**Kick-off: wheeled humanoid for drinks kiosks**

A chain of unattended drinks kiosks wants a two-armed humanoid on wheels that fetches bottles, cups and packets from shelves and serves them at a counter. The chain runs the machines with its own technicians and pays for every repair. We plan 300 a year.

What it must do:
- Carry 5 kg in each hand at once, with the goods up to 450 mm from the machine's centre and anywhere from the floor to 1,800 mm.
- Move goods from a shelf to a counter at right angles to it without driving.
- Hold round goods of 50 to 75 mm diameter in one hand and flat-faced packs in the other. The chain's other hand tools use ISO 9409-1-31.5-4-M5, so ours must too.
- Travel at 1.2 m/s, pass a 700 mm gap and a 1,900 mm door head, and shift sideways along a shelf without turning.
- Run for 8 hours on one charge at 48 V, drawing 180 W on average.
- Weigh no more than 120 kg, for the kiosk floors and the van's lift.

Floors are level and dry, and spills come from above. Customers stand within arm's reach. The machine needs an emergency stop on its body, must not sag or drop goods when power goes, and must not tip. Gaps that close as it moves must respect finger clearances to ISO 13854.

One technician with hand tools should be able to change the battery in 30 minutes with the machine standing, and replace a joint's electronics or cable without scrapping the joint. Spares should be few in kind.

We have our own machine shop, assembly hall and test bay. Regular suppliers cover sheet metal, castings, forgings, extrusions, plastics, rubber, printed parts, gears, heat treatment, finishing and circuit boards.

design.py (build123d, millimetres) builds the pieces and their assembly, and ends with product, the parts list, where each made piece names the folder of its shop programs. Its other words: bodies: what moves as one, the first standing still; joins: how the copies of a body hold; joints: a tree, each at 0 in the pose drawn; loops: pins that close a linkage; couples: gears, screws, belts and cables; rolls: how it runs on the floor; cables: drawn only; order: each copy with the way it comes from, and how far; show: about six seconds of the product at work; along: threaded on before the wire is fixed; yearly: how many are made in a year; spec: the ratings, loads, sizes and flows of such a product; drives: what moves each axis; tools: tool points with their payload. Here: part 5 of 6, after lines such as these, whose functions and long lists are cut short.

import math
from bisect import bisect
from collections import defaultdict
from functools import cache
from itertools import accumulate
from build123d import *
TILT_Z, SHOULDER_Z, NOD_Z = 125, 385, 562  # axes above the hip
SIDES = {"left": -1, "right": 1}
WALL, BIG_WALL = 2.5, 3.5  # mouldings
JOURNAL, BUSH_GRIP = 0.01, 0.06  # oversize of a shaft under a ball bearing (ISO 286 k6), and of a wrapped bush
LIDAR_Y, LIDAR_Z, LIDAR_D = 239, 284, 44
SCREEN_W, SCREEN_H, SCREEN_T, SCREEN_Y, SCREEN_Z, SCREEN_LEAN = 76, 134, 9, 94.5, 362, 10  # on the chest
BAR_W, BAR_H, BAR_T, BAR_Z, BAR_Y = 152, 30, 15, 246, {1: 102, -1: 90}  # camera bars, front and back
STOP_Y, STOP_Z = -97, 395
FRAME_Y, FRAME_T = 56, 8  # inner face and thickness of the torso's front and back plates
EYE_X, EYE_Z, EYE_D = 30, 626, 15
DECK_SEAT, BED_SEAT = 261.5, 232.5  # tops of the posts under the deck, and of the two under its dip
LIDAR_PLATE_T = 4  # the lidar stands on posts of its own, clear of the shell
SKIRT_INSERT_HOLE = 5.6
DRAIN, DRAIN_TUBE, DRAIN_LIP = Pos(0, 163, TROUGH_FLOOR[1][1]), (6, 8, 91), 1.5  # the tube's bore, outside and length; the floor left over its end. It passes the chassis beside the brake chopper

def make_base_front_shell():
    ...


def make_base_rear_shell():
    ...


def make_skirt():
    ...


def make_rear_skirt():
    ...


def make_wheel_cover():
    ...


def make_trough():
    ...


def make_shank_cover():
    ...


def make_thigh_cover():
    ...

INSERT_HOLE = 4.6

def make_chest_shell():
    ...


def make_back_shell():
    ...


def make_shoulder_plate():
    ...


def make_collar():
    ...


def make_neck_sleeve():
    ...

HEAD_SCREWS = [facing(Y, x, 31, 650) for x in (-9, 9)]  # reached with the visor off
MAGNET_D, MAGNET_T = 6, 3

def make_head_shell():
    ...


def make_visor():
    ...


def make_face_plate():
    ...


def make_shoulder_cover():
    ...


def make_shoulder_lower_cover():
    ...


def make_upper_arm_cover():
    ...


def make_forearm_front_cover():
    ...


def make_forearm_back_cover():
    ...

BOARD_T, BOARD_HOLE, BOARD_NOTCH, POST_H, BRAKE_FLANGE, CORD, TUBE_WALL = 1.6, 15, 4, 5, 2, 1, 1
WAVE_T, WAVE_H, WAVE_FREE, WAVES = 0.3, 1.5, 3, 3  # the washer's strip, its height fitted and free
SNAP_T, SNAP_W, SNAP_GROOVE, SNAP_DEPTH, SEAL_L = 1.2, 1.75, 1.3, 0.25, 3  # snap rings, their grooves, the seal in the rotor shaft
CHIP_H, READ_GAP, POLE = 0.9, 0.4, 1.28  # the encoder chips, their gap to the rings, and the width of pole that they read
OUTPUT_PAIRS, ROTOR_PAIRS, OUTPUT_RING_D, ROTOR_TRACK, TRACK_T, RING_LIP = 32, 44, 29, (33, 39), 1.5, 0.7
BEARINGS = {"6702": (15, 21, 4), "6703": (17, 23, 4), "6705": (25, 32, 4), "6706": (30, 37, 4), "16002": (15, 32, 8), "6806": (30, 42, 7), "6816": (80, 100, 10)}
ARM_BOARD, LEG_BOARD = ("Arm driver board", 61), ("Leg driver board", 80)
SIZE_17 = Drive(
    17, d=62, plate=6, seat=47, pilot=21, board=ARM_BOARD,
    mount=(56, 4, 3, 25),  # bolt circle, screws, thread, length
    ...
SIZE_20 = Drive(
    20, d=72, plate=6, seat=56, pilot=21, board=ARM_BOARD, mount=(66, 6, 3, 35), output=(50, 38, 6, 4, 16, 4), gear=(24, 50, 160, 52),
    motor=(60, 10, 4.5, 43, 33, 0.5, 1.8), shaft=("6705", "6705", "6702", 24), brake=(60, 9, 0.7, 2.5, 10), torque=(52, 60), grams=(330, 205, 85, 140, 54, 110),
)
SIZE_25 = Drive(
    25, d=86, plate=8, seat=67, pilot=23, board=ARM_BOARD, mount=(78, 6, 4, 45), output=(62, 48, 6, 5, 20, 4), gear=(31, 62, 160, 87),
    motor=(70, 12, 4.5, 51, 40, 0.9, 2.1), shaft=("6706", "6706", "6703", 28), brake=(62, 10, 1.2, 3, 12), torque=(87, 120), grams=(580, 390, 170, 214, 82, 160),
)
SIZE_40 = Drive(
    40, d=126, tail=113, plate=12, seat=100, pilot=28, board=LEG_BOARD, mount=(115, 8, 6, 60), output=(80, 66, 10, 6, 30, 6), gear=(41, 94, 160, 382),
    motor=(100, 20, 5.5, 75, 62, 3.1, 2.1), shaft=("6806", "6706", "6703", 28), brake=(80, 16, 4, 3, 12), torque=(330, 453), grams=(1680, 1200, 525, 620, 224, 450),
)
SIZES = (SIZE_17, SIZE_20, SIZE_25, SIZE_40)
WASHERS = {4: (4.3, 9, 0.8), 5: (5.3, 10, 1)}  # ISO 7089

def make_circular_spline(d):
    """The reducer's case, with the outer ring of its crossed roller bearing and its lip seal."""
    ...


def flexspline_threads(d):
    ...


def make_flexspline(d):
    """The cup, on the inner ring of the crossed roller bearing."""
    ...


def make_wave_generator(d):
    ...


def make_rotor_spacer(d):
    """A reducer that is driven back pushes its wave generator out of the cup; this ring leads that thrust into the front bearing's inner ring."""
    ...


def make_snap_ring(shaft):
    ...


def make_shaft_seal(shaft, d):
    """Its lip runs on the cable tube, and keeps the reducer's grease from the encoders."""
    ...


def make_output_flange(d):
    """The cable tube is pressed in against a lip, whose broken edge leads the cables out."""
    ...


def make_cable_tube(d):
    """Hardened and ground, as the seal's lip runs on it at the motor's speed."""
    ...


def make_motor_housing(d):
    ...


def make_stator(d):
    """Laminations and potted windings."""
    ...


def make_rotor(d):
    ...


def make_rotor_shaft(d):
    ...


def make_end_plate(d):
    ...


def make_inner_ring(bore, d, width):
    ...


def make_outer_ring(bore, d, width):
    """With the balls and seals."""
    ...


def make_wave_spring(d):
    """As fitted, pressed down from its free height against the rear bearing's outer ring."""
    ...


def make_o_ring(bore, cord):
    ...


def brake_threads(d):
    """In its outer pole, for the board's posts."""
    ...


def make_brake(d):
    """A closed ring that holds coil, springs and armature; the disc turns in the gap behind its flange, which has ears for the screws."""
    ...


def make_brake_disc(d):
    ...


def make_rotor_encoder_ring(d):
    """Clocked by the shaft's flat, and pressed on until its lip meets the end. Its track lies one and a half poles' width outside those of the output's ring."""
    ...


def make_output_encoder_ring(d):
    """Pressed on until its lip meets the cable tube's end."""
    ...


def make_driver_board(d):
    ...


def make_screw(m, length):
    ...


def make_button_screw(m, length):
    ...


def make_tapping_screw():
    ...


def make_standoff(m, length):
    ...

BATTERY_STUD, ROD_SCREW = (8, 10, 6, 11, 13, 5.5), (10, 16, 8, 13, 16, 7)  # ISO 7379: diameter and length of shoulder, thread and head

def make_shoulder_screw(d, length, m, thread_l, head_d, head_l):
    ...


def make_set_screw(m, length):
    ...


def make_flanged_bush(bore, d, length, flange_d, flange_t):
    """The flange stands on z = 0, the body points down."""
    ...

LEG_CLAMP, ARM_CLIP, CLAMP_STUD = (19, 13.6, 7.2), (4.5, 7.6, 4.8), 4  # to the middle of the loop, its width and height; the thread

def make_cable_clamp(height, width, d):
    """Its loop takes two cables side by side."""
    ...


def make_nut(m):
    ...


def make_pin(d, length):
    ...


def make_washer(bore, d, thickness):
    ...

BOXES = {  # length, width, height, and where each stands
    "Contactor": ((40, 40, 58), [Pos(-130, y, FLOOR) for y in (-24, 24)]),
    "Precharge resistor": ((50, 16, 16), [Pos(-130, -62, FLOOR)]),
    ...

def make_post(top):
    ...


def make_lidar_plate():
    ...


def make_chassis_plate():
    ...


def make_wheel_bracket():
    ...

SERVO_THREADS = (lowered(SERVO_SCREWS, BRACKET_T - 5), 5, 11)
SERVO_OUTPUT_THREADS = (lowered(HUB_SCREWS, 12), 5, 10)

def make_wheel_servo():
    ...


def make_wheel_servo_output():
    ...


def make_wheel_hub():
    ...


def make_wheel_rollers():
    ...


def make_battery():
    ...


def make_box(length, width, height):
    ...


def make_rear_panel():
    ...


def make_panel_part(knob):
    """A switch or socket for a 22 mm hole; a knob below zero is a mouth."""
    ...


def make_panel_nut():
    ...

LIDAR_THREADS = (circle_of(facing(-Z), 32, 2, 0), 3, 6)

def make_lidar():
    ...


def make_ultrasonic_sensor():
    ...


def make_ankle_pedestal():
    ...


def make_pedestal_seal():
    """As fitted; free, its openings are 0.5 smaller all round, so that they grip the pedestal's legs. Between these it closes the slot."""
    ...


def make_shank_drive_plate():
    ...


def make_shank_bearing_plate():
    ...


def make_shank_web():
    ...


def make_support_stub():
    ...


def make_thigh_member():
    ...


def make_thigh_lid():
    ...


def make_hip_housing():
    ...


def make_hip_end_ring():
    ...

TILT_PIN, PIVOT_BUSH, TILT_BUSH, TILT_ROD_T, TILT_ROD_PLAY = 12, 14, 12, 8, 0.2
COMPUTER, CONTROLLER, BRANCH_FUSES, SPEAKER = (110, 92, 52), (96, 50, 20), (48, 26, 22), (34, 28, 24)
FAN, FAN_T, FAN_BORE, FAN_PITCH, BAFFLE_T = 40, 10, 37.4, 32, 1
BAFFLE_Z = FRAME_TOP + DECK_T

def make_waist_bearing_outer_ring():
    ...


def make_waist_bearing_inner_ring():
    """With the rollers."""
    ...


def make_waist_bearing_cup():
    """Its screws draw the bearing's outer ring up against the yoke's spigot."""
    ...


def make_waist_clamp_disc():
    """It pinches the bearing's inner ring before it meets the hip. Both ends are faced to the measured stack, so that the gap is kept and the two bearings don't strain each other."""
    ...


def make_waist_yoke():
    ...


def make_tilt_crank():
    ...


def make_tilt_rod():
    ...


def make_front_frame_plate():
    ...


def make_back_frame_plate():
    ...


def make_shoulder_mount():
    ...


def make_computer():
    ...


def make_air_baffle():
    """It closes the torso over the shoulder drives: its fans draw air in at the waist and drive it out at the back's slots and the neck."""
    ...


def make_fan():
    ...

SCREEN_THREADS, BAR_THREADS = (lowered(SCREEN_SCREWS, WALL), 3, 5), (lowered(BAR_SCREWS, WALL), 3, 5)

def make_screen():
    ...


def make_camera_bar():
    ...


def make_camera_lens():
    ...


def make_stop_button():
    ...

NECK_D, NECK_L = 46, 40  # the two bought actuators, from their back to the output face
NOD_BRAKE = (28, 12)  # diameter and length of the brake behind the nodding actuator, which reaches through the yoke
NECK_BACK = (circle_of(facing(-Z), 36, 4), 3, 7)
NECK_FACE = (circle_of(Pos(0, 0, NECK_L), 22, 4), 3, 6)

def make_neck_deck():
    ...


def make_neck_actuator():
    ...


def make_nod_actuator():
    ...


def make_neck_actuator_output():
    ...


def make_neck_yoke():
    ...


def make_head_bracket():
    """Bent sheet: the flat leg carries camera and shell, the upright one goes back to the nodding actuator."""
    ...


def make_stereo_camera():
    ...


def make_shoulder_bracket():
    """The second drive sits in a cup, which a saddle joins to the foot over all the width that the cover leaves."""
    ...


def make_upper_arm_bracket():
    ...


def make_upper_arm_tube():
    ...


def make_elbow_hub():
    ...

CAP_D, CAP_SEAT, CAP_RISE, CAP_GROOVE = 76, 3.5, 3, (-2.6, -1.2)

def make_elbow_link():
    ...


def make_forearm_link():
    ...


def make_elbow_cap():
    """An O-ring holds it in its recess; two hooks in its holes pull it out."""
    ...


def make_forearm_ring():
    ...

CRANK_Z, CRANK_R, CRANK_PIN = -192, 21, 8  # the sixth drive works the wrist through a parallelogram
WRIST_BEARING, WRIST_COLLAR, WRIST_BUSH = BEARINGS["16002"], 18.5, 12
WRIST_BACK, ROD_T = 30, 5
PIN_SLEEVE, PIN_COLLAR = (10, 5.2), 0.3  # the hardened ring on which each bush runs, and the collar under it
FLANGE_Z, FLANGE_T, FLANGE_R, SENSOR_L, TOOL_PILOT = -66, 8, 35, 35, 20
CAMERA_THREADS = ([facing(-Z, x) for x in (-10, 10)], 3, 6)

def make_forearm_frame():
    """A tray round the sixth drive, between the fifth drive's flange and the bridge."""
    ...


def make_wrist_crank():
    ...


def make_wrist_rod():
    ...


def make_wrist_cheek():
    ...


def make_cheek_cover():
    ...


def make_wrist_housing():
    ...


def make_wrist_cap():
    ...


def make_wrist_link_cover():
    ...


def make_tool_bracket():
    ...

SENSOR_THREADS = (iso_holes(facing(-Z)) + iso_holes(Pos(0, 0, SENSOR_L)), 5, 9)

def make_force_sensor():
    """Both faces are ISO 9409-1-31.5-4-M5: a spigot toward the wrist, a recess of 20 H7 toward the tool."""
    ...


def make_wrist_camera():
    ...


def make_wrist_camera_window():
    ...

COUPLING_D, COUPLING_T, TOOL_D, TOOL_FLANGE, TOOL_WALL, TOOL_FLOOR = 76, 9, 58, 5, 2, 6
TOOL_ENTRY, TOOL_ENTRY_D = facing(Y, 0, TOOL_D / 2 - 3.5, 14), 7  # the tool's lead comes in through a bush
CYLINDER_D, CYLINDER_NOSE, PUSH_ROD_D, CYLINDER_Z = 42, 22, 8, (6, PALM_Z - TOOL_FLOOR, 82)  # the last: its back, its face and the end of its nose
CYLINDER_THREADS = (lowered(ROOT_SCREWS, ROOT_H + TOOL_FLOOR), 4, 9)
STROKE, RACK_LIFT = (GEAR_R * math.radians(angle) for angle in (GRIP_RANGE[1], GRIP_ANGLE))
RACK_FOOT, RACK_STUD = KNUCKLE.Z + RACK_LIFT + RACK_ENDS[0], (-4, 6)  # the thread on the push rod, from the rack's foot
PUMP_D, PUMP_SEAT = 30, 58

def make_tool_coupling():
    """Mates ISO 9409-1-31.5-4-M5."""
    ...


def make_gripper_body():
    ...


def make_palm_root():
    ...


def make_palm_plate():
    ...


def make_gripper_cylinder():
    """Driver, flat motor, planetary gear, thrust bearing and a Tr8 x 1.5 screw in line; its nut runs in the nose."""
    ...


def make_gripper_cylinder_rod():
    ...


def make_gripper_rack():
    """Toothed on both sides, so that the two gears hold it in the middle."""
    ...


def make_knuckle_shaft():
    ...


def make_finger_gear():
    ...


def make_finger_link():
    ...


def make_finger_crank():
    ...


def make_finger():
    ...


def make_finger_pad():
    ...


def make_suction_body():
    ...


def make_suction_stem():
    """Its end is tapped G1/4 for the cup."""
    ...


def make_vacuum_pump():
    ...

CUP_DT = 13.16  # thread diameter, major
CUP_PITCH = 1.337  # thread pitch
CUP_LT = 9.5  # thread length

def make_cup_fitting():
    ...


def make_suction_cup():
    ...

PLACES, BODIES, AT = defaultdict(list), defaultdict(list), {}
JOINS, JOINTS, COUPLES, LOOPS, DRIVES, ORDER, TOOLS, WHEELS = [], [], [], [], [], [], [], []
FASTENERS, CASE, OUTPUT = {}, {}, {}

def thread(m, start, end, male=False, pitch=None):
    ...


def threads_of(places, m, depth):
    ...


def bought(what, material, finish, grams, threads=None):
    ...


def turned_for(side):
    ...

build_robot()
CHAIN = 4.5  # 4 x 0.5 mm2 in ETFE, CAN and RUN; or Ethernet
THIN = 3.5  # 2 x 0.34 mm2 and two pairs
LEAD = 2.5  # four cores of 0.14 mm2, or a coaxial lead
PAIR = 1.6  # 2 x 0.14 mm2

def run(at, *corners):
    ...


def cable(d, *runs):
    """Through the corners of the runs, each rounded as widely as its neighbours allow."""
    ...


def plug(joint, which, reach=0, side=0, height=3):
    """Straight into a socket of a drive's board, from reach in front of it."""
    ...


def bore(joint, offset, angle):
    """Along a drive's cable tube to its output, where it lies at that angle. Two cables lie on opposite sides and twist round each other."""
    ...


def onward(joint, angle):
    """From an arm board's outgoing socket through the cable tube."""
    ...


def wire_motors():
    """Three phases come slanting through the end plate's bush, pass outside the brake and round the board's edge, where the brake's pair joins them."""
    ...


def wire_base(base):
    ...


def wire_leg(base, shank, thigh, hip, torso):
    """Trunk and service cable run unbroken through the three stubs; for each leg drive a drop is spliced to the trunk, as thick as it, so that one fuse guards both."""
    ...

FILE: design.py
def wire_torso(torso, waist, neck, head):
    def lead(d, *corners):
        cable(d, run(torso, *corners))

    tilt = "waist tilt crank"
    cable(CHAIN, run(torso, (-16, 34, 314), (-16, 14, 314), (-36.5, -21, 285), (-18.5, -50, 261)), plug(tilt, "in", 19.5))
    cable(CHAIN, plug(tilt, "out", 19.5)[::-1], run(torso, (-19.5, -59, 247), (-19, -58, 229.5)), run(waist, (-5, -21.5, 202.5)), plug("waist yaw", "in", 16.5))
    lead(CHAIN, (44, 74, 347), (44, 74, 366), (45.5, 50, 358), (49, 9.5, 338.5), (50, -23, 340), (50, -41, 340))  # motion controller to computer
    lead(CHAIN, (-18, 74, 347), (-18, 74, 362), (-18, 45, 362), (-18, 45, 335))  # its four CAN lines join the branches
    lead(THIN, (48, -48, 250), (62, -48, 275), (62, -48, 345), (55, -48, 378), (18, -40, 392), (0, -42, STOP_Z), (0, STOP_Y + 40, STOP_Z))  # stop button
    lead(THIN, (0, -41, 358), (0, 0, 358), (0, 60, SCREEN_Z), (0, SCREEN_Y, SCREEN_Z))
    lead(THIN, (-50, -41, 304), (-50, -10, 304), (-58, 50, 292), (-56, 80, 288), (0, 82, BAR_Z), (0, BAR_Y[1], BAR_Z))
    lead(THIN, (0, -74, 272), (0, -74, BAR_Z), (0, -BAR_Y[-1], BAR_Z))
    for way in (-1, 1):
        lead(PAIR, (way * 24, -48, 364), (way * 24, -48, 430), (way * 64, 0, 432), (way * 64, 0, BAFFLE_Z + BAFFLE_T))  # fan
        for z in (262, 266):  # two leads to each speaker
            lead(PAIR, (way * 52, -41, z + 16), (way * 52, -30, z + 16), (way * 86, 10, z), (way * 86, 32, z))
    lead(THIN, (-6, 45, 335), (-6, 45, 337.5), (-1, 67, 393.5), (0, 72, 439.5), (0, 59.5, 455), (0, NECK_D / 2, 455))  # neck yaw
    cable(THIN, run(torso, (-6, 40, 335), (-6, 40, 370), (0, 2, 420)), run(neck, (0, 2, 490), (0, 2, NOD_Z - NECK_D / 2)))  # neck pitch
    cable(
        THIN, run(torso, (-10, -48, 364), (-10, -48, 385), (0, -2, 420)), run(neck, (0, -2, 495), (16, 4, 524), (28, 10, 545)),
        run(head, (29, 12, 583), (32, 16, EYE_Z), (32, HEAD_SCREWS[0].position.Y, EYE_Z)),
    )


def wire_arm(side, torso):
    """A plugged length of chain from each board to the next, and beside it the camera's coaxial lead, with a coupler at each board."""
    turn, way, arm = turned_for(side), SIDES[side], [f"{side} arm {k}" for k in range(8)]
    shoulder, upper, elbow, link, forearm = (AT[f"{side} {name}"] * turn for name in ("shoulder", "upper arm", "elbow link", "fore link", "forearm"))
    wrist, hand, mouth = AT[f"{side} wrist"], AT[f"{side} hand"], AT[f"{side} forearm"]
    branch, feed, chain_bow, lead_exit = {  # the bow at the forearm's end pays out as the wrist bends
        "right": ([(16, 45, 335), (16, 45, 392), (22, 8, 392)], (20.5, 2.5, 380), [(3, -11.5, -297.5)], (-4, -14, -292)),
        "left": ([(-6, 34, 328), (-6, 10, 328), (-16, -32, 352), (-20, -28, 392)], (-15.5, -4.5, 379), [(6, 19, -307), (-8, -21, -300)], (-1, -15, -293)),
    }[side]
    cable(CHAIN, run(torso, *branch), plug(arm[1], "in", 6))
    cable(CHAIN, onward(arm[1], 90), run(shoulder, (-37.5, 9, -7), (-53.5, -26.5, -18.5), (-39, -39, -13.5), (-27, -59, -12), (-2.5, -58, -4.5)), plug(arm[2], "in", 2.5))
    cable(CHAIN, onward(arm[2], 180), run(upper, (-2, 58, 0), (-22.5, 55.5, -54.5), (-40, 41.5, -97.5), (17, 12, -90)), plug(arm[3], "in", 3))
    cable(CHAIN, onward(arm[3], -90), run(elbow, (-3, -2, -200), (-22, -2, -245), (-51, -4, -328)), plug(arm[4], "in", 14))
    cable(CHAIN, onward(arm[4], 0), run(link, (59.5, -2.5, -0.5), (39, -0.5, -58.5), (-3.5, -1, -56)), plug(arm[5], "in", 5))
    cable(CHAIN, onward(arm[5], -90), run(forearm, (0, -2, -151), (-58.5, 8, -158)), plug(arm[6], "in", 9))
    cable(
        CHAIN, plug(arm[6], "out", 4.5)[::-1], run(forearm, (-55.5, -8.5, -184), (-52, 25, -170.5), (-46.5, 22, -219.5), (-27.4, 10.5, -245.5), (-27.4, 10.5, -272)), run(mouth, *chain_bow),
        run(wrist, (-28.5, 7, 49), (-27.5, 17, 24), (-28, 37.5, 23.5), (5.5, 45, 29)), plug(arm[7], "in", 21),
    )
    cable(CHAIN, onward(arm[7], 180), run(hand, (1, -54, -7), (1, -54, -71), (1, -FLANGE_R, -71)))  # to the force sensor
    entry = FLANGE_Z - SENSOR_L - COUPLING_T - TOOL_ENTRY.position.Z
    unit = {"left": CYLINDER_D, "right": PUMP_D}[side]
    cable(CHAIN, run(hand, (1, -54, -40), (8.5, -53, -67.5), (18.5, -29, -71.5), (17.5, -40, -105), (0, -52, entry), (0, -unit / 2, entry)))  # and its fork to the tool
    round_sensor = [corner for angle in (-125, -160, 165) for corner in run(hand * Rot(0, 0, angle), (39, 0, -71))]
    cable(
        LEAD, run(torso, (way * 12, -41, 352), (way * 12, -38, 352), feed), bore(arm[1], 2.5, 90),
        run(shoulder, (-49.5, -9.5, 1.5), (-47, -31.5, -9.5), (-30.5, -53.5, -6), (-7, -63, -1.5)), bore(arm[2], 2.5, 180),
        run(upper, (1.5, 52, -5), (-14.5, 53, -60.5), (-24.5, 39.5, -88), (1, 5, -92)), bore(arm[3], 2.5, -90),
        run(elbow, (-3, 2.5, -200), (-22, 2.5, -245), (-50, 3, -326), (-50, 2, -352)), bore(arm[4], 2.5, 0),
        run(link, (57, 3.5, 2.5), (37, 2.5, -61.5), (1, 3, -54.5)), bore(arm[5], 2.5, -90),
        run(forearm, (0, 3, -152), (-8, 33, -173.5), (-16, 33, -205.5), (-23.6, 10.5, -235), (-23.6, 10.5, -268.5)), run(mouth, lead_exit),
        run(wrist, (-23, -7, 51.5), (-22.5, 0.5, 25.5), (-24, 34.5, 31.5), (0.5, 40.5, 7.5)), bore(arm[7], 2.5, 180),
        run(hand, (-3, -50, 0), (-10, -50, -60), (-14, -44, -71)), round_sensor, run(hand, (-30, 56, -71), (-21, 56, -71)),
    )


wire_motors()
wire_base(AT["base"])
wire_leg(*[AT[name] for name in ("base", "shank", "thigh", "hip", "torso")])
wire_torso(*[AT[name] for name in ("torso", "waist", "neck", "head")])
for arm_side in SIDES:
    wire_arm(arm_side, AT["torso"])


# ---- The pieces

ALLOY, STRONG, CAST, SHEET, TOUGH = "aluminium 6061-T6", "aluminium 7075-T6", "aluminium A356", "aluminium 5052-H32", "alloy steel 42CrMo4"  # the castings are in the T6 temper
WHITE, BLACK, GREY, SILVER = "#ecebe6 plastic", "black plastic", "#8d9094 plastic", "#d5d6d8 paint"
CLEAR_ANODISED, BLACK_ANODISED = "anodised aluminium", "black anodised"


def made(material, finish, *names):
    return {name: {"folder": name.lower().replace(" ", "_"), "material": material, "finish": finish} for name in names}


def bearing_pieces(name, bore, d, width):
    what, grams = f"ball bearing {name}-2RS C3 {bore} x {d} x {width}", 0.0042 * (d * d - bore * bore) * width
    return {f"Bearing {name} {ring_} ring": bought(what, "bearing steel", "bright steel", round(share * grams, 1)) for ring_, share in (("outer", 0.65), ("inner", 0.35))}


def drive_pieces(d):
    series = "flat" if d is SIZE_17 else "high-torque"
    reducer = f"strain wave reducer, {series} hollow unit {d.size}, {d.ratio} to 1, rated {d.gear_nm} N m, with crossed roller bearing and lip seal"
    motor = f"frameless torque motor {d.stator_d} x {d.stack}, bore {d.rotor_bore}, {d.motor_nm} N m, 48 V"
    brake = f"slim spring-applied brake {d.brake_nm} N m, 48 V, bore {d.nose_d}, {d.brake_d} x {d.brake_l}"
    washer = f"wave spring washer for bearing {d.end_bearing_name}, strip {WAVE_T}, free height {WAVE_FREE}, 25 N at {WAVE_H}"
    return {
        **made(ALLOY, CLEAR_ANODISED, f"Motor housing {d.size}", f"End plate {d.size}"),
        **made(TOUGH, "blackened steel", f"Cable tube {d.size}"),
        **made(STRONG, "aluminium", f"Output flange {d.size}", f"Rotor shaft {d.size}"),
        f"Circular spline {d.size}": bought(reducer, "alloy steel", "grey steel", d.grams[0]),
        f"Flexspline {d.size}": bought(reducer, "alloy steel", "bright steel", d.grams[1], threads_of(*flexspline_threads(d))),
        f"Wave generator {d.size}": bought(reducer, "alloy steel", "bright steel", d.grams[2]),
        f"Stator {d.size}": bought(motor, "silicon steel and potted copper", "copper", d.grams[3]),
        f"Rotor {d.size}": bought(motor, "steel ring with neodymium magnets", "nickel", d.grams[4]),
        f"Brake {d.size}": bought(brake, "steel", "blackened steel", 0.9 * d.grams[5], threads_of(*brake_threads(d))),
        f"Brake disc {d.size}": bought(brake, "steel", "grey steel", 0.1 * d.grams[5]),
        f"Rotor encoder ring {d.size}": bought(f"magnetic encoder ring, bore {d.nose_d}, incremental, {ROTOR_PAIRS} pairs of {POLE} mm poles", "steel", "blackened steel", 9),
        f"Output encoder ring {d.size}": bought(f"magnetic encoder ring, bore {d.tube}, absolute nonius, {OUTPUT_PAIRS} pairs of {POLE} mm poles and {OUTPUT_PAIRS - 1}", "steel", "blackened steel", 7),
        f"Wave spring {d.size}": {**bought(washer, "spring steel", "blackened steel", round(0.012 * d.end_bearing[1], 1)), "flexible": True},
        f"Snap ring {d.nose_d}": {**bought(f"snap ring circlip for shaft {d.nose_d} x {SNAP_T}", "spring steel", "blackened steel", 1.3), "flexible": True},
        f"Shaft seal {d.tube}": bought(f"rotary shaft lip seal {d.tube} x {d.tube_seat} x {SEAL_L} NBR", "rubber NBR", "black rubber", 1.3),
        f"Housing seal {d.size}": bought(f"O-ring {d.spigot_d + 3} x {CORD} NBR", "rubber NBR", "black rubber", 0.2),
    }


PANEL_THREAD = [thread(22, (0, 0, 0), (0, 0, -16), True, 1)]
CROSSED_ROLLERS = "crossed roller bearing 70 x 100 x 13, split outer ring, 27.7 kN"  # 1166 N m of static tilting moment
WHEEL = "double omni wheel 160 x 46, polyurethane rollers, 60 kg"
WHEEL_SERVO = "planetary servo gear motor 48 V 200 W, 20 to 1, 12 N m, with parking brake 3 N m, encoder and driver with quick stop"
NECK_ACTUATOR = "hollow strain wave servo actuator 48 V 20 W, 100 to 1, 3.5 N m, with encoders and driver"
NOD_ACTUATOR = f"{NECK_ACTUATOR}, and a spring-applied brake 0.05 N m on the motor's shaft, {NOD_BRAKE[0]} x {NOD_BRAKE[1]}, behind the case"
GRIPPER_CYLINDER = f"electric servo cylinder 48 V 40 W with CAN driver, self-locking lead screw, 800 N, 10 mm/s, stroke {STROKE:.0f}"
SUCTION_CUP = "vacuum suction cup 80 mm, flat, silicone on a support plate, G1/4 male, 170 N at 0.6 bar"
CAMERA_BAR, WRIST_CAMERA = "twin colour camera bar, 5 V 2 W", "depth camera 42 x 42 x 23, GMSL with 12 V 2 W over its coaxial lead"
PIECES = {
    **made("PC-ABS", WHITE, "Base front shell", "Base rear shell", "Thigh cover", "Chest shell", "Back shell", "Upper arm cover"),
    **made("PC-ABS", WHITE, "Forearm front cover", "Forearm back cover", "Cheek cover", "Wrist cap", "Wrist link cover"),
    **made("acetal (POM)", WHITE, "Elbow cap"),
    **made("PC-ABS", BLACK, "Shank cover", "Shoulder plate", "Shoulder cover", "Shoulder lower cover", "Collar", "Neck sleeve"),
    **made("PC-ABS", GREY, "Skirt", "Rear skirt", "Wheel cover"),
    **made("PC-ABS", "#3a3c42 plastic", "Trough"),
    **made("PC-ABS", "#c9cacd plastic", "Face plate"),
    **made("ABS", "chrome", "Visor"),
    **made("PA12", "#ecebe6 paint", "Head shell"),
    **made("mild steel S235", "black paint", "Chassis plate", "Head bracket"),
    **made(SHEET, BLACK_ANODISED, "Rear panel", "Thigh lid"),
    **made(SHEET, "aluminium", "Lidar plate", "Air baffle"),
    **made(ALLOY, "aluminium", "Deck post", "Rear deck post", "Lidar post", "Drain tube"),
    **made(STRONG, "aluminium", "Waist bearing cup", "Waist clamp disc"),
    **made(STRONG, BLACK_ANODISED, "Ankle pedestal", "Shank drive plate", "Shank bearing plate", "Thigh member", "Shoulder bracket"),
    **made(STRONG, CLEAR_ANODISED, "Support stub", "Waist yoke", "Tilt crank", "Tilt rod", "Upper arm bracket", "Elbow hub", "Forearm frame"),
    **made(STRONG, CLEAR_ANODISED, "Back frame plate", "Wrist crank", "Wrist cheek", "Wrist housing", "Tool bracket", "Finger crank", "Finger link"),
    **made(ALLOY, CLEAR_ANODISED, "Wheel bracket", "Shank web", "Front frame plate", "Shoulder mount", "Neck deck", "Neck yoke"),
    **made(ALLOY, CLEAR_ANODISED, "Upper arm tube", "Forearm ring", "Suction body", "Suction stem"),
    **made(ALLOY, BLACK_ANODISED, "Hip end ring", "Gripper body", "Palm root", "Palm plate", "Finger"),
    "Gripper coupling": {"folder": "tool_coupling", "material": ALLOY, "finish": BLACK_ANODISED},
    "Suction coupling": {"folder": "tool_coupling", "material": ALLOY, "finish": CLEAR_ANODISED},
    **made(CAST, "black paint", "Hip housing"),
    **made(CAST, SILVER, "Elbow link", "Forearm link"),
    **made("stainless steel 304", "stainless steel", "Wrist rod"),
    **made(TOUGH, "blackened steel", "Knuckle shaft", "Finger gear", "Gripper rack"),
    **made("rubber NBR", "black rubber", "Finger pad"),
    "Pedestal seal": {"folder": "pedestal_seal", "material": "rubber NBR", "finish": "black rubber", "flexible": True},
    **made("FR4", "green", "Arm driver board", "Leg driver board"),
    **{name: piece for d in SIZES for name, piece in drive_pieces(d).items()},
    **{name: piece for kind, sizes in BEARINGS.items() for name, piece in bearing_pieces(kind, *sizes).items()},
    "Waist bearing outer ring": bought(CROSSED_ROLLERS, "bearing steel", "bright steel", 199.7),
    "Waist bearing inner ring": bought(CROSSED_ROLLERS, "bearing steel", "bright steel", 150.3),
    "Wheel hub": bought(WHEEL, "aluminium", "aluminium", 650),
    "Wheel rollers": bought(WHEEL, "polyurethane on steel axles", "black rubber", 170),
    "Wheel servo": bought(WHEEL_SERVO, "aluminium", "black paint", 1100, threads_of(*SERVO_THREADS)),
    "Wheel servo output": bought(WHEEL_SERVO, "steel", "bright steel", 200, threads_of(*SERVO_OUTPUT_THREADS)),
    "Battery": bought("lithium-ion battery pack 48 V 30 Ah, 80 A, with protection board, precharge and thermistor", "cells in a metal case", "dark grey paint", 11000),
    "Contactor": bought("DC contactor 48 V 100 A, coil 24 V", "PBT", BLACK, 190),
    "Precharge resistor": bought("aluminium-clad wirewound precharge resistor 4.7 ohm 50 W", "aluminium", "aluminium", 32),
    "Precharge relay": bought("precharge relay 58 V 20 A with voltage monitor, time-out and ready contact, coil 24 V", "PBT", BLACK, 45),
    "Fuse holder": bought("fuse holder with bolt-in fuse 58 V 60 A", "PBT", BLACK, 60),
    "Fuse block": bought("four-way fuse block with return bar and mini blade fuses 58 V, 30 A, 20 A, 10 A and 10 A", "PBT", BLACK, 55),
    "Converter fuse": bought("fuse holder with mini blade fuse 58 V 10 A", "PBT", BLACK, 15),
    "Converter": bought("DC-DC converter 48 V to 24 V 300 W", "aluminium", "aluminium", 380),
    "Safety relay": bought("two-channel safety relay 24 V, two instant contacts and two delayed by 2 s", "PA6", "yellow plastic", 180),
    "Base controller": bought("safety-rated vehicle controller with Ethernet, two CAN ports, RS-485, digital inputs and two safe outputs, 24 V 4 W", "aluminium", "dark grey paint", 150),
    "Network switch": bought("five-port Ethernet switch 24 V 3 W", "PA6", "dark grey plastic", 110),
    "Control fuses": bought("four-way fuse block with return bar and mini blade fuses 32 V, 7.5 A, 2 A, 2 A and 2 A", "PBT", BLACK, 55),
    "Brake chopper": bought("brake chopper 56 V 15 A with 4 ohm resistor and 4700 uF, 780 W for 2 s", "aluminium", "aluminium", 350),
    "Branch fuses": bought("four-way fuse block with return bar and mini blade fuses 58 V, 3 x 10 A and 3 A", "PBT", BLACK, 40),
    "Fan": bought("ball bearing cooling fan 40 mm, 12 V 1.2 W, 12 m3/h", "PBT", BLACK, 17),
    "Main switch": bought("latching push switch 22 mm, 48 V 2 A", "stainless steel", "stainless steel", 30, PANEL_THREAD),
    "Charging socket": bought("circular panel socket 22 mm, 2 poles, 60 V 15 A", "zinc", "nickel", 30, PANEL_THREAD),
    "Service socket": bought("Ethernet panel socket 22 mm", "zinc", "nickel", 25, PANEL_THREAD),
    "Stop button": bought("emergency stop button 22 mm, 36 mm head, twist release, 2 NC", "PA6", "#c0281e plastic", 50, PANEL_THREAD),
    "Panel nut": bought("panel nut M22 x 1", "brass", "nickel", 8, [thread(22, (0, 0, 0), (0, 0, -4), False, 1)]),
    "Lidar": bought("3D lidar, 360 degrees, 24 V 7 W", "aluminium", "#15171c plastic", 230, threads_of(*LIDAR_THREADS)),
    "Ultrasonic sensor": bought("ultrasonic range sensor 18 mm, 24 V", "ABS", "#6d7075 plastic", 12),
    "Computer": bought("embedded GPU computer 64 GB with heat sink, fan, inertial sensor and wireless, 24 V 60 W", "aluminium", "dark grey paint", 700),
    "Motion controller": bought("safety-rated motion controller with Ethernet, four CAN ports and digital inputs, 24 V 8 W", "aluminium", "dark grey paint", 180),
    "Speaker": bought("boxed loudspeaker 8 ohm 2 W", "ABS", BLACK, 25),
    "Screen": bought("display 5.5 inch with cover glass, 5 V 2 W", "glass", "#11151f plastic", 130, threads_of(*SCREEN_THREADS)),
    "Camera bar": bought(CAMERA_BAR, "aluminium", SILVER, 90, threads_of(*BAR_THREADS)),
    "Camera lens": bought(CAMERA_BAR, "glass", BLACK, 4),
    "Stereo camera": bought("stereo camera, base 60, 5 V 3 W", "aluminium", "black paint", 90),
    "Neck actuator": bought(NECK_ACTUATOR, "aluminium", "black paint", 200, threads_of(*NECK_BACK)),
    "Neck actuator output": bought(NECK_ACTUATOR, "steel", "bright steel", 50, threads_of(*NECK_FACE)),
    "Nod actuator": bought(NOD_ACTUATOR, "aluminium", "black paint", 240, threads_of(*NECK_BACK)),
    "Nod actuator output": bought(NOD_ACTUATOR, "steel", "bright steel", 50, threads_of(*NECK_FACE)),
    "Force sensor": bought("six-axis force and torque sensor 300 N 20 N m, 12 to 60 V, CAN, ISO 9409-1-31.5-4-M5", "aluminium", "aluminium", 280, threads_of(*SENSOR_THREADS)),
    "Wrist camera": bought(WRIST_CAMERA, "aluminium", "aluminium", 56, threads_of(*CAMERA_THREADS)),
    "Wrist camera window": bought(WRIST_CAMERA, "glass", BLACK, 4),
    "Gripper cylinder": bought(GRIPPER_CYLINDER, "aluminium", "black paint", 275, threads_of(*CYLINDER_THREADS)),
    "Gripper cylinder rod": bought(GRIPPER_CYLINDER, "steel", "bright steel", 11, [thread(4, *[(0, 0, RACK_FOOT + z) for z in RACK_STUD], True)]),
    "Vacuum pump": bought("two-stage diaphragm vacuum pump 48 V 6 W, 0.8 bar below ambient, with CAN driver, filter, check valve, release valve and pressure sensor", "PA6", BLACK, 110),
    "Pump seal": bought("O-ring 6.4 x 1 NBR", "rubber NBR", "black rubber", 0.1),
    "Cup fitting": bought(SUCTION_CUP, "aluminium", "aluminium", 20, [thread(CUP_DT, (0, 0, 0), (0, 0, CUP_LT), True, CUP_PITCH)]),
    "Suction cup": {**bought(SUCTION_CUP, "silicone rubber", "translucent white", 28), "flexible": True},
    "Tilt pin": {"bought": "ISO2338 12x18"},
    "Pin 4x24": {"bought": "ISO2338 4x24"},
    "Pin 4x32": {"bought": "ISO2338 4x32"},
    "Lead bush": bought("slit rubber cable bush 5.3 x 7.3 x 4", "rubber NBR", "black rubber", 0.1),
    "Motor bush": bought("slit rubber cable bush 8.3 x 10.3 x 4", "rubber NBR", "black rubber", 0.15),
    "Neck bush": bought("rubber cable bush 10 x 12.3 x 6", "rubber NBR", "black rubber", 0.3),
    "Arm bush": bought("rubber cable bush 13 x 16.3 x 5", "rubber NBR", "black rubber", 0.5),
    "Sensor sleeve": bought("rubber sleeve 14 x 18.3 x 8", "rubber NBR", "black rubber", 1),
    "Cable clamp": bought("stand-off cable clamp 13 x 7, M3 stud", "PA6", BLACK, 1.2, [thread(3, (0, 0, 0), (0, 0, -CLAMP_STUD), True)]),
    "Cable clip": bought("cable clamp 7 x 5, M3 stud", "PA6", BLACK, 0.5, [thread(3, (0, 0, 0), (0, 0, -CLAMP_STUD), True)]),
    "Cap seal": bought("O-ring 74 x 1 NBR", "rubber NBR", "black rubber", 0.2),
    "Magnet": {"bought": f"MAGNET {MAGNET_D}x{MAGNET_T}"},
    "Flanged insert": bought("knurled flanged heat-set insert M3", "brass", "brass", 0.5, [thread(3, (0, 0, -WALL), (0, 0, 1.5))]),
    "Skirt insert": bought("knurled flanged heat-set insert M4", "brass", "brass", 0.9, [thread(4, (0, 0, -3.3), (0, 0, 1.5))]),
    "Set screw": {"bought": "ISO4026 M4x8"},
    "Pivot bush": bought("flanged composite bush 12 x 14 x 9, flange 20", "steel, bronze and PTFE", "brass", 4),
    "Tilt bush": bought("wrapped composite bush 10 x 12 x 8", "steel, bronze and PTFE", "brass", 2),
    "Wrist bush": bought("wrapped composite bush 10 x 12 x 5", "steel, bronze and PTFE", "brass", 1.3),
    "Pin sleeve": bought("hardened and ground bearing sleeve 8 x 10 x 5.2, 60 HRC", "bearing steel", "bright steel", 1.2),
    "Shoulder screw": bought("shoulder screw 8 x 10, M6, ISO 7379, 12.9", "alloy steel", "blackened steel", 11, [thread(6, (0, 0, 0), (0, 0, -BATTERY_STUD[3]), True)]),
    "Tilt rod screw": bought("shoulder screw 10 x 16, M8, ISO 7379, 12.9", "alloy steel", "blackened steel", 24.1, [thread(8, (0, 0, 0), (0, 0, -ROD_SCREW[3]), True)]),
    **{f"Washer M{m}": {"bought": f"ISO7089 M{m}"} for m in WASHERS},
    **{f"Nut M{m}": {"bought": f"ISO4032 M{m}"} for m in (3, 4)},
    "Large washer M3": bought("large washer M3, 3.2 x 12 x 0.8", "steel", "zinc steel", 0.7),
    "Tapping screw": {"bought": "TAPPING 2.9x13"},
    **made(ALLOY, "aluminium", "Rotor spacer 24", "Rotor spacer 28"),
    **FASTENERS,
}


def copies(name, piece):
    return [place * piece for place in PLACES[name]]


if __name__ == "__main__":
    assembly = Compound(children=[
        *copies("Base front shell", make_base_front_shell()),  # Base front shell
        *copies("Base rear shell", make_base_rear_shell()),  # Base rear shell
        *copies("Thigh cover", make_thigh_cover()),  # Thigh cover
        *copies("Chest shell", make_chest_shell()),  # Chest shell
        *copies("Back shell", make_back_shell()),  # Back shell
        *copies("Upper arm cover", make_upper_arm_cover()),  # Upper arm cover
        *copies("Forearm front cover", make_forearm_front_cover()),  # Forearm front cover
        *copies("Forearm back cover", make_forearm_back_cover()),  # Forearm back cover
        *copies("Cheek cover", make_cheek_cover()),  # Cheek cover
        *copies("Wrist cap", make_wrist_cap()),  # Wrist cap
        *copies("Wrist link cover", make_wrist_link_cover()),  # Wrist link cover
        *copies("Elbow cap", make_elbow_cap()),  # Elbow cap
        *copies("Shank cover", make_shank_cover()),  # Shank cover
        *copies("Shoulder plate", make_shoulder_plate()),  # Shoulder plate
        *copies("Shoulder cover", make_shoulder_cover()),  # Shoulder cover
        *copies("Shoulder lower cover", make_shoulder_lower_cover()),  # Shoulder lower cover
        *copies("Collar", make_collar()),  # Collar
        *copies("Neck sleeve", make_neck_sleeve()),  # Neck sleeve
        *copies("Skirt", make_skirt()),  # Skirt
        *copies("Rear skirt", make_rear_skirt()),  # Rear skirt
        *copies("Wheel cover", make_wheel_cover()),  # Wheel cover
        *copies("Trough", make_trough()),  # Trough
        *copies("Face plate", make_face_plate()),  # Face plate
        *copies("Visor", make_visor()),  # Visor
        *copies("Head shell", make_head_shell()),  # Head shell
        *copies("Chassis plate", make_chassis_plate()),  # Chassis plate
        *copies("Head bracket", make_head_bracket()),  # Head bracket
        *copies("Rear panel", make_rear_panel()),  # Rear panel
        *copies("Thigh lid", make_thigh_lid()),  # Thigh lid
        *copies("Lidar plate", make_lidar_plate()),  # Lidar plate
        *copies("Air baffle", make_air_baffle()),  # Air baffle
        *copies("Deck post", make_post(DECK_SEAT)),  # Deck post
        *copies("Rear deck post", make_post(BED_SEAT)),  # Rear deck post
        *copies("Lidar post", make_post(LIDAR_Z - LIDAR_PLATE_T)),  # Lidar post
        *copies("Drain tube", make_washer(*DRAIN_TUBE)),  # Drain tube
        *copies("Waist bearing cup", make_waist_bearing_cup()),  # Waist bearing cup
        *copies("Waist clamp disc", make_waist_clamp_disc()),  # Waist clamp disc
        *copies("Ankle pedestal", make_ankle_pedestal()),  # Ankle pedestal
        *copies("Shank drive plate", make_shank_drive_plate()),  # Shank drive plate
        *copies("Shank bearing plate", make_shank_bearing_plate()),  # Shank bearing plate
        *copies("Thigh member", make_thigh_member()),  # Thigh member
        *copies("Shoulder bracket", make_shoulder_bracket()),  # Shoulder bracket
        *copies("Support stub", make_support_stub()),  # Support stub
        *copies("Waist yoke", make_waist_yoke()),  # Waist yoke
        *copies("Tilt crank", make_tilt_crank()),  # Tilt crank
        *copies("Tilt rod", make_tilt_rod()),  # Tilt rod
        *copies("Upper arm bracket", make_upper_arm_bracket()),  # Upper arm bracket
        *copies("Elbow hub", make_elbow_hub()),  # Elbow hub
        *copies("Forearm frame", make_forearm_frame()),  # Forearm frame
        *copies("Back frame plate", make_back_frame_plate()),  # Back frame plate
        *copies("Wrist crank", make_wrist_crank()),  # Wrist crank
        *copies("Wrist cheek", make_wrist_cheek()),  # Wrist cheek
        *copies("Wrist housing", make_wrist_housing()),  # Wrist housing
        *copies("Tool bracket", make_tool_bracket()),  # Tool bracket
        *copies("Finger crank", make_finger_crank()),  # Finger crank
        *copies("Finger link", make_finger_link()),  # Finger link
        *copies("Wheel bracket", make_wheel_bracket()),  # Wheel bracket
        *copies("Shank web", make_shank_web()),  # Shank web
        *copies("Front frame plate", make_front_frame_plate()),  # Front frame plate
        *copies("Shoulder mount", make_shoulder_mount()),  # Shoulder mount
        *copies("Neck deck", make_neck_deck()),  # Neck deck
        *copies("Neck yoke", make_neck_yoke()),  # Neck yoke
        *copies("Upper arm tube", make_upper_arm_tube()),  # Upper arm tube
        *copies("Forearm ring", make_forearm_ring()),  # Forearm ring
        *copies("Suction body", make_suction_body()),  # Suction body
        *copies("Suction stem", make_suction_stem()),  # Suction stem
        *copies("Hip end ring", make_hip_end_ring()),  # Hip end ring
        *copies("Gripper body", make_gripper_body()),  # Gripper body
        *copies("Palm root", make_palm_root()),  # Palm root
        *copies("Palm plate", make_palm_plate()),  # Palm plate
        *copies("Finger", make_finger()),  # Finger
        *copies("Gripper coupling", make_tool_coupling()),  # Gripper coupling
        *copies("Suction coupling", make_tool_coupling()),  # Suction coupling
        *copies("Hip housing", make_hip_housing()),  # Hip housing
        *copies("Elbow link", make_elbow_link()),  # Elbow link
        *copies("Forearm link", make_forearm_link()),  # Forearm link
        *copies("Wrist rod", make_wrist_rod()),  # Wrist rod
        *copies("Knuckle shaft", make_knuckle_shaft()),  # Knuckle shaft
        *copies("Finger gear", make_finger_gear()),  # Finger gear
        *copies("Gripper rack", make_gripper_rack()),  # Gripper rack
        *copies("Finger pad", make_finger_pad()),  # Finger pad
        *copies("Pedestal seal", make_pedestal_seal()),  # Pedestal seal
        *copies("Arm driver board", make_driver_board(ARM_BOARD[1])),  # Arm driver board
        *copies("Leg driver board", make_driver_board(LEG_BOARD[1])),  # Leg driver board
        *copies("Motor housing 17", make_motor_housing(SIZE_17)),  # Motor housing 17
        *copies("End plate 17", make_end_plate(SIZE_17)),  # End plate 17
        *copies("Cable tube 17", make_cable_tube(SIZE_17)),  # Cable tube 17
        *copies("Output flange 17", make_output_flange(SIZE_17)),  # Output flange 17
        *copies("Rotor shaft 17", make_rotor_shaft(SIZE_17)),  # Rotor shaft 17
        *copies("Circular spline 17", make_circular_spline(SIZE_17)),  # Circular spline 17

        *copies("Flexspline 17", make_flexspline(SIZE_17)),  # Flexspline 17
        *copies("Wave generator 17", make_wave_generator(SIZE_17)),  # Wave generator 17
        *copies("Stator 17", make_stator(SIZE_17)),  # Stator 17
        *copies("Rotor 17", make_rotor(SIZE_17)),  # Rotor 17
        *copies("Brake 17", make_brake(SIZE_17)),  # Brake 17
        *copies("Brake disc 17", make_brake_disc(SIZE_17)),  # Brake disc 17
        *copies("Rotor encoder ring 17", make_rotor_encoder_ring(SIZE_17)),  # Rotor encoder ring 17
        *copies("Output encoder ring 17", make_output_encoder_ring(SIZE_17)),  # Output encoder ring 17
        *copies("Wave spring 17", make_wave_spring(SIZE_17)),  # Wave spring 17
        *copies("Housing seal 17", make_o_ring(SIZE_17.spigot_d + 3, CORD)),  # Housing seal 17
        *copies("Motor housing 20", make_motor_housing(SIZE_20)),  # Motor housing 20
        *copies("End plate 20", make_end_plate(SIZE_20)),  # End plate 20
        *copies("Cable tube 20", make_cable_tube(SIZE_20)),  # Cable tube 20
        *copies("Output flange 20", make_output_flange(SIZE_20)),  # Output flange 20
        *copies("Rotor shaft 20", make_rotor_shaft(SIZE_20)),  # Rotor shaft 20
        *copies("Circular spline 20", make_circular_spline(SIZE_20)),  # Circular spline 20
        *copies("Flexspline 20", make_flexspline(SIZE_20)),  # Flexspline 20
        *copies("Wave generator 20", make_wave_generator(SIZE_20)),  # Wave generator 20
        *copies("Stator 20", make_stator(SIZE_20)),  # Stator 20
        *copies("Rotor 20", make_rotor(SIZE_20)),  # Rotor 20
        *copies("Brake 20", make_brake(SIZE_20)),  # Brake 20
        *copies("Brake disc 20", make_brake_disc(SIZE_20)),  # Brake disc 20
        *copies("Rotor encoder ring 20", make_rotor_encoder_ring(SIZE_20)),  # Rotor encoder ring 20
        *copies("Output encoder ring 20", make_output_encoder_ring(SIZE_20)),  # Output encoder ring 20
        *copies("Wave spring 20", make_wave_spring(SIZE_20)),  # Wave spring 20
        *copies("Housing seal 20", make_o_ring(SIZE_20.spigot_d + 3, CORD)),  # Housing seal 20
        *copies("Motor housing 25", make_motor_housing(SIZE_25)),  # Motor housing 25
        *copies("End plate 25", make_end_plate(SIZE_25)),  # End plate 25
        *copies("Cable tube 25", make_cable_tube(SIZE_25)),  # Cable tube 25
        *copies("Output flange 25", make_output_flange(SIZE_25)),  # Output flange 25
        *copies("Rotor shaft 25", make_rotor_shaft(SIZE_25)),  # Rotor shaft 25
        *copies("Circular spline 25", make_circular_spline(SIZE_25)),  # Circular spline 25
        *copies("Flexspline 25", make_flexspline(SIZE_25)),  # Flexspline 25
        *copies("Wave generator 25", make_wave_generator(SIZE_25)),  # Wave generator 25
        *copies("Stator 25", make_stator(SIZE_25)),  # Stator 25
        *copies("Rotor 25", make_rotor(SIZE_25)),  # Rotor 25
        *copies("Brake 25", make_brake(SIZE_25)),  # Brake 25
        *copies("Brake disc 25", make_brake_disc(SIZE_25)),  # Brake disc 25
        *copies("Rotor encoder ring 25", make_rotor_encoder_ring(SIZE_25)),  # Rotor encoder ring 25
        *copies("Output encoder ring 25", make_output_encoder_ring(SIZE_25)),  # Output encoder ring 25
        *copies("Wave spring 25", make_wave_spring(SIZE_25)),  # Wave spring 25
        *copies("Housing seal 25", make_o_ring(SIZE_25.spigot_d + 3, CORD)),  # Housing seal 25
        *copies("Motor housing 40", make_motor_housing(SIZE_40)),  # Motor housing 40
        *copies("End plate 40", make_end_plate(SIZE_40)),  # End plate 40
        *copies("Cable tube 40", make_cable_tube(SIZE_40)),  # Cable tube 40
        *copies("Output flange 40", make_output_flange(SIZE_40)),  # Output flange 40
        *copies("Rotor shaft 40", make_rotor_shaft(SIZE_40)),  # Rotor shaft 40
        *copies("Circular spline 40", make_circular_spline(SIZE_40)),  # Circular spline 40
        *copies("Flexspline 40", make_flexspline(SIZE_40)),  # Flexspline 40
        *copies("Wave generator 40", make_wave_generator(SIZE_40)),  # Wave generator 40
        *copies("Stator 40", make_stator(SIZE_40)),  # Stator 40
        *copies("Rotor 40", make_rotor(SIZE_40)),  # Rotor 40
        *copies("Brake 40", make_brake(SIZE_40)),  # Brake 40
        *copies("Brake disc 40", make_brake_disc(SIZE_40)),  # Brake disc 40
        *copies("Rotor encoder ring 40", make_rotor_encoder_ring(SIZE_40)),  # Rotor encoder ring 40
        *copies("Output encoder ring 40", make_output_encoder_ring(SIZE_40)),  # Output encoder ring 40
        *copies("Wave spring 40", make_wave_spring(SIZE_40)),  # Wave spring 40
        *copies("Housing seal 40", make_o_ring(SIZE_40.spigot_d + 3, CORD)),  # Housing seal 40
        *copies("Rotor spacer 24", make_rotor_spacer(SIZE_17)),  # Rotor spacer 24
        *copies("Rotor spacer 28", make_rotor_spacer(SIZE_25)),  # Rotor spacer 28
        *copies("Snap ring 24", make_snap_ring(SIZE_17.nose_d)),  # Snap ring 24
        *copies("Snap ring 28", make_snap_ring(SIZE_25.nose_d)),  # Snap ring 28
        *copies("Shaft seal 15", make_shaft_seal(SIZE_17.tube, SIZE_17.tube_seat)),  # Shaft seal 15
        *copies("Shaft seal 17", make_shaft_seal(SIZE_25.tube, SIZE_25.tube_seat)),  # Shaft seal 17
        *copies("Bearing 6702 outer ring", make_outer_ring(*BEARINGS["6702"])),  # Bearing 6702 outer ring
        *copies("Bearing 6702 inner ring", make_inner_ring(*BEARINGS["6702"])),  # Bearing 6702 inner ring
        *copies("Bearing 6703 outer ring", make_outer_ring(*BEARINGS["6703"])),  # Bearing 6703 outer ring
        *copies("Bearing 6703 inner ring", make_inner_ring(*BEARINGS["6703"])),  # Bearing 6703 inner ring
        *copies("Bearing 6705 outer ring", make_outer_ring(*BEARINGS["6705"])),  # Bearing 6705 outer ring
        *copies("Bearing 6705 inner ring", make_inner_ring(*BEARINGS["6705"])),  # Bearing 6705 inner ring
        *copies("Bearing 6706 outer ring", make_outer_ring(*BEARINGS["6706"])),  # Bearing 6706 outer ring
        *copies("Bearing 6706 inner ring", make_inner_ring(*BEARINGS["6706"])),  # Bearing 6706 inner ring
        *copies("Bearing 16002 outer ring", make_outer_ring(*BEARINGS["16002"])),  # Bearing 16002 outer ring
        *copies("Bearing 16002 inner ring", make_inner_ring(*BEARINGS["16002"])),  # Bearing 16002 inner ring
        *copies("Bearing 6806 outer ring", make_outer_ring(*BEARINGS["6806"])),  # Bearing 6806 outer ring
        *copies("Bearing 6806 inner ring", make_inner_ring(*BEARINGS["6806"])),  # Bearing 6806 inner ring
        *copies("Bearing 6816 outer ring", make_outer_ring(*BEARINGS["6816"])),  # Bearing 6816 outer ring
        *copies("Bearing 6816 inner ring", make_inner_ring(*BEARINGS["6816"])),  # Bearing 6816 inner ring
        *copies("Waist bearing outer ring", make_waist_bearing_outer_ring()),  # Waist bearing outer ring
        *copies("Waist bearing inner ring", make_waist_bearing_inner_ring()),  # Waist bearing inner ring
        *copies("Wheel hub", make_wheel_hub()),  # Wheel hub
        *copies("Wheel rollers", make_wheel_rollers()),  # Wheel rollers
        *copies("Wheel servo", make_wheel_servo()),  # Wheel servo
        *copies("Wheel servo output", make_wheel_servo_output()),  # Wheel servo output
        *copies("Battery", make_battery()),  # Battery
        *copies("Contactor", make_box(*BOXES["Contactor"][0])),  # Contactor
        *copies("Precharge resistor", make_box(*BOXES["Precharge resistor"][0])),  # Precharge resistor
        *copies("Precharge relay", make_box(*BOXES["Precharge relay"][0])),  # Precharge relay
        *copies("Fuse holder", make_box(*BOXES["Fuse holder"][0])),  # Fuse holder
        *copies("Fuse block", make_box(*BOXES["Fuse block"][0])),  # Fuse block
        *copies("Converter fuse", make_box(*BOXES["Converter fuse"][0])),  # Converter fuse
        *copies("Converter", make_box(*BOXES["Converter"][0])),  # Converter
        *copies("Safety relay", make_box(*BOXES["Safety relay"][0])),  # Safety relay
        *copies("Base controller", make_box(*BOXES["Base controller"][0])),  # Base controller
        *copies("Network switch", make_box(*BOXES["Network switch"][0])),  # Network switch
        *copies("Control fuses", make_box(*BOXES["Control fuses"][0])),  # Control fuses
        *copies("Brake chopper", make_box(*BOXES["Brake chopper"][0])),  # Brake chopper
        *copies("Branch fuses", make_box(*BRANCH_FUSES)),  # Branch fuses
        *copies("Fan", make_fan()),  # Fan
        *copies("Main switch", make_panel_part(2)),  # Main switch
        *copies("Charging socket", make_panel_part(-10)),  # Charging socket
        *copies("Service socket", make_panel_part(-14)),  # Service socket
        *copies("Stop button", make_stop_button()),  # Stop button
        *copies("Panel nut", make_panel_nut()),  # Panel nut
        *copies("Lidar", make_lidar()),  # Lidar
        *copies("Ultrasonic sensor", make_ultrasonic_sensor()),  # Ultrasonic sensor
        *copies("Computer", make_computer()),  # Computer
        *copies("Motion controller", make_box(*CONTROLLER)),  # Motion controller
        *copies("Speaker", make_box(*SPEAKER)),  # Speaker
        *copies("Screen", make_screen()),  # Screen
        *copies("Camera bar", make_camera_bar()),  # Camera bar
        *copies("Camera lens", make_camera_lens()),  # Camera lens
        *copies("Stereo camera", make_stereo_camera()),  # Stereo camera
        *copies("Neck actuator", make_neck_actuator()),  # Neck actuator
        *copies("Neck actuator output", make_neck_actuator_output()),  # Neck actuator output
        *copies("Nod actuator", make_nod_actuator()),  # Nod actuator
        *copies("Nod actuator output", make_neck_actuator_output()),  # Nod actuator output
        *copies("Force sensor", make_force_sensor()),  # Force sensor
        *copies("Wrist camera", make_wrist_camera()),  # Wrist camera
        *copies("Wrist camera window", make_wrist_camera_window()),  # Wrist camera window
        *copies("Gripper cylinder", make_gripper_cylinder()),  # Gripper cylinder
        *copies("Gripper cylinder rod", make_gripper_cylinder_rod()),  # Gripper cylinder rod
        *copies("Vacuum pump", make_vacuum_pump()),  # Vacuum pump
        *copies("Pump seal", make_o_ring(6.4, CORD)),  # Pump seal
        *copies("Cup fitting", make_cup_fitting()),  # Cup fitting
        *copies("Suction cup", make_suction_cup()),  # Suction cup
        *copies("Tilt pin", make_pin(12, 18)),  # Tilt pin
        *copies("Pin 4x24", make_pin(4, 24)),  # Pin 4x24
        *copies("Pin 4x32", make_pin(4, 32)),  # Pin 4x32
        *copies("Lead bush", make_washer(5.3, 7.3, 4)),  # Lead bush
        *copies("Motor bush", make_washer(8.3, 10.3, 4)),  # Motor bush
        *copies("Neck bush", make_washer(10, 12.3, 6)),  # Neck bush
        *copies("Arm bush", make_washer(13, 16.3, 5)),  # Arm bush
        *copies("Sensor sleeve", make_washer(14, 18.3, 8)),  # Sensor sleeve
        *copies("Cable clamp", make_cable_clamp(*LEG_CLAMP)),  # Cable clamp
        *copies("Cable clip", make_cable_clamp(*ARM_CLIP)),  # Cable clip
        *copies("Cap seal", make_o_ring(CAP_D - 1.8 * CORD, CORD)),  # Cap seal
        *copies("Magnet", make_pin(MAGNET_D, MAGNET_T)),  # Magnet
        *copies("Flanged insert", make_flanged_bush(3, INSERT_HOLE + 0.08, WALL, 6.5, 1.5)),  # Flanged insert
        *copies("Skirt insert", make_flanged_bush(4, SKIRT_INSERT_HOLE + 0.08, 3.3, 8, 1.5)),  # Skirt insert
        *copies("Set screw", make_set_screw(4, 8)),  # Set screw
        *copies("Pivot bush", make_flanged_bush(TILT_PIN + 0.05, PIVOT_BUSH + BUSH_GRIP, FRAME_T, 20, 0.9)),  # Pivot bush
        *copies("Tilt bush", make_washer(ROD_SCREW[0] + 0.02, TILT_BUSH + BUSH_GRIP, TILT_ROD_T)),  # Tilt bush
        *copies("Wrist bush", make_washer(PIN_SLEEVE[0] + 0.04, WRIST_BUSH + BUSH_GRIP, ROD_T)),  # Wrist bush
        *copies("Pin sleeve", make_washer(CRANK_PIN, *PIN_SLEEVE)),  # Pin sleeve
        *copies("Shoulder screw", make_shoulder_screw(*BATTERY_STUD)),  # Shoulder screw
        *copies("Tilt rod screw", make_shoulder_screw(*ROD_SCREW)),  # Tilt rod screw
        *copies("Washer M4", make_washer(*WASHERS[4])),  # Washer M4
        *copies("Washer M5", make_washer(*WASHERS[5])),  # Washer M5
        *copies("Nut M3", make_nut(3)),  # Nut M3
        *copies("Nut M4", make_nut(4)),  # Nut M4
        *copies("Large washer M3", make_washer(3.2, 12, 0.8)),  # Large washer M3
        *copies("Tapping screw", make_tapping_screw()),  # Tapping screw
        *copies("Button screw M3x6", make_button_screw(3, 6)),  # Button screw M3x6
        *copies("Button screw M3x8", make_button_screw(3, 8)),  # Button screw M3x8
        *copies("Button screw M3x10", make_button_screw(3, 10)),  # Button screw M3x10
        *copies("Button screw M3x12", make_button_screw(3, 12)),  # Button screw M3x12
        *copies("Button screw M3x16", make_button_screw(3, 16)),  # Button screw M3x16
        *copies("Button screw M4x10", make_button_screw(4, 10)),  # Button screw M4x10
        *copies("Button screw M4x12", make_button_screw(4, 12)),  # Button screw M4x12
        *copies("Screw M2.5x5", make_screw(2.5, 5)),  # Screw M2.5x5
        *copies("Screw M2.5x10", make_screw(2.5, 10)),  # Screw M2.5x10
        *copies("Screw M3x8", make_screw(3, 8)),  # Screw M3x8
        *copies("Screw M3x12", make_screw(3, 12)),  # Screw M3x12
        *copies("Screw M3x25", make_screw(3, 25)),  # Screw M3x25
        *copies("Screw M3x35", make_screw(3, 35)),  # Screw M3x35
        *copies("Screw M4x8", make_screw(4, 8)),  # Screw M4x8
        *copies("Screw M4x10", make_screw(4, 10)),  # Screw M4x10
        *copies("Screw M4x12", make_screw(4, 12)),  # Screw M4x12
        *copies("Screw M4x14", make_screw(4, 14)),  # Screw M4x14
        *copies("Screw M4x16", make_screw(4, 16)),  # Screw M4x16
        *copies("Screw M4x20", make_screw(4, 20)),  # Screw M4x20
        *copies("Screw M4x25", make_screw(4, 25)),  # Screw M4x25
        *copies("Screw M4x30", make_screw(4, 30)),  # Screw M4x30
        *copies("Screw M4x45", make_screw(4, 45)),  # Screw M4x45
        *copies("Screw M5x10", make_screw(5, 10)),  # Screw M5x10
        *copies("Screw M5x12", make_screw(5, 12)),  # Screw M5x12
        *copies("Screw M5x16", make_screw(5, 16)),  # Screw M5x16
        *copies("Screw M5x20", make_screw(5, 20)),  # Screw M5x20
        *copies("Screw M5x30", make_screw(5, 30)),  # Screw M5x30
        *copies("Screw M6x16", make_screw(6, 16)),  # Screw M6x16
        *copies("Screw M6x20", make_screw(6, 20)),  # Screw M6x20
        *copies("Screw M6x30", make_screw(6, 30)),  # Screw M6x30
        *copies("Screw M6x60", make_screw(6, 60)),  # Screw M6x60
        *copies("Standoff M2.5x5", make_standoff(2.5, 5)),  # Standoff M2.5x5
        *copies("Standoff M2.5x12", make_standoff(2.5, 12)),  # Standoff M2.5x12
        *copies("Standoff M4x25", make_standoff(4, 25)),  # Standoff M4x25
        *copies("Standoff M4x80", make_standoff(4, 80)),  # Standoff M4x80
        *copies("Standoff M5x112", make_standoff(5, 112)),  # Standoff M5x112
    ])


def arm_move(side, *angles):
    return {f"{side} arm {k}": angle for k, angle in enumerate(angles, 1)}


def show(*steps):
    pose = dict.fromkeys((axis for _, move in steps for axis in move), 0)
    poses = accumulate((move for _, move in steps), lambda before, move: {**before, **move}, initial=pose)
    return [{"move": move, "seconds": seconds} for (seconds, _), move in zip(steps, list(poses)[1:])]


product = {
    "name": "Galbot G1 wheeled humanoid",
    "yearly": 300,
    "pieces": PIECES,
    "bodies": BODIES,
    "joins": JOINS,
    "joints": JOINTS,  # each range is the axis's own; the controller refuses the poses in which the robot would tip, or come within 25 of itself
    "couples": COUPLES,
    "loops": LOOPS,
    "drives": DRIVES,
    "tools": TOOLS,
    # All four omni wheels drive, in any direction and on the spot. Along a diagonal two drive and two run on their rollers
    "rolls": {"along": [1, 1, 0], "wheels": WHEELS[1::2]},
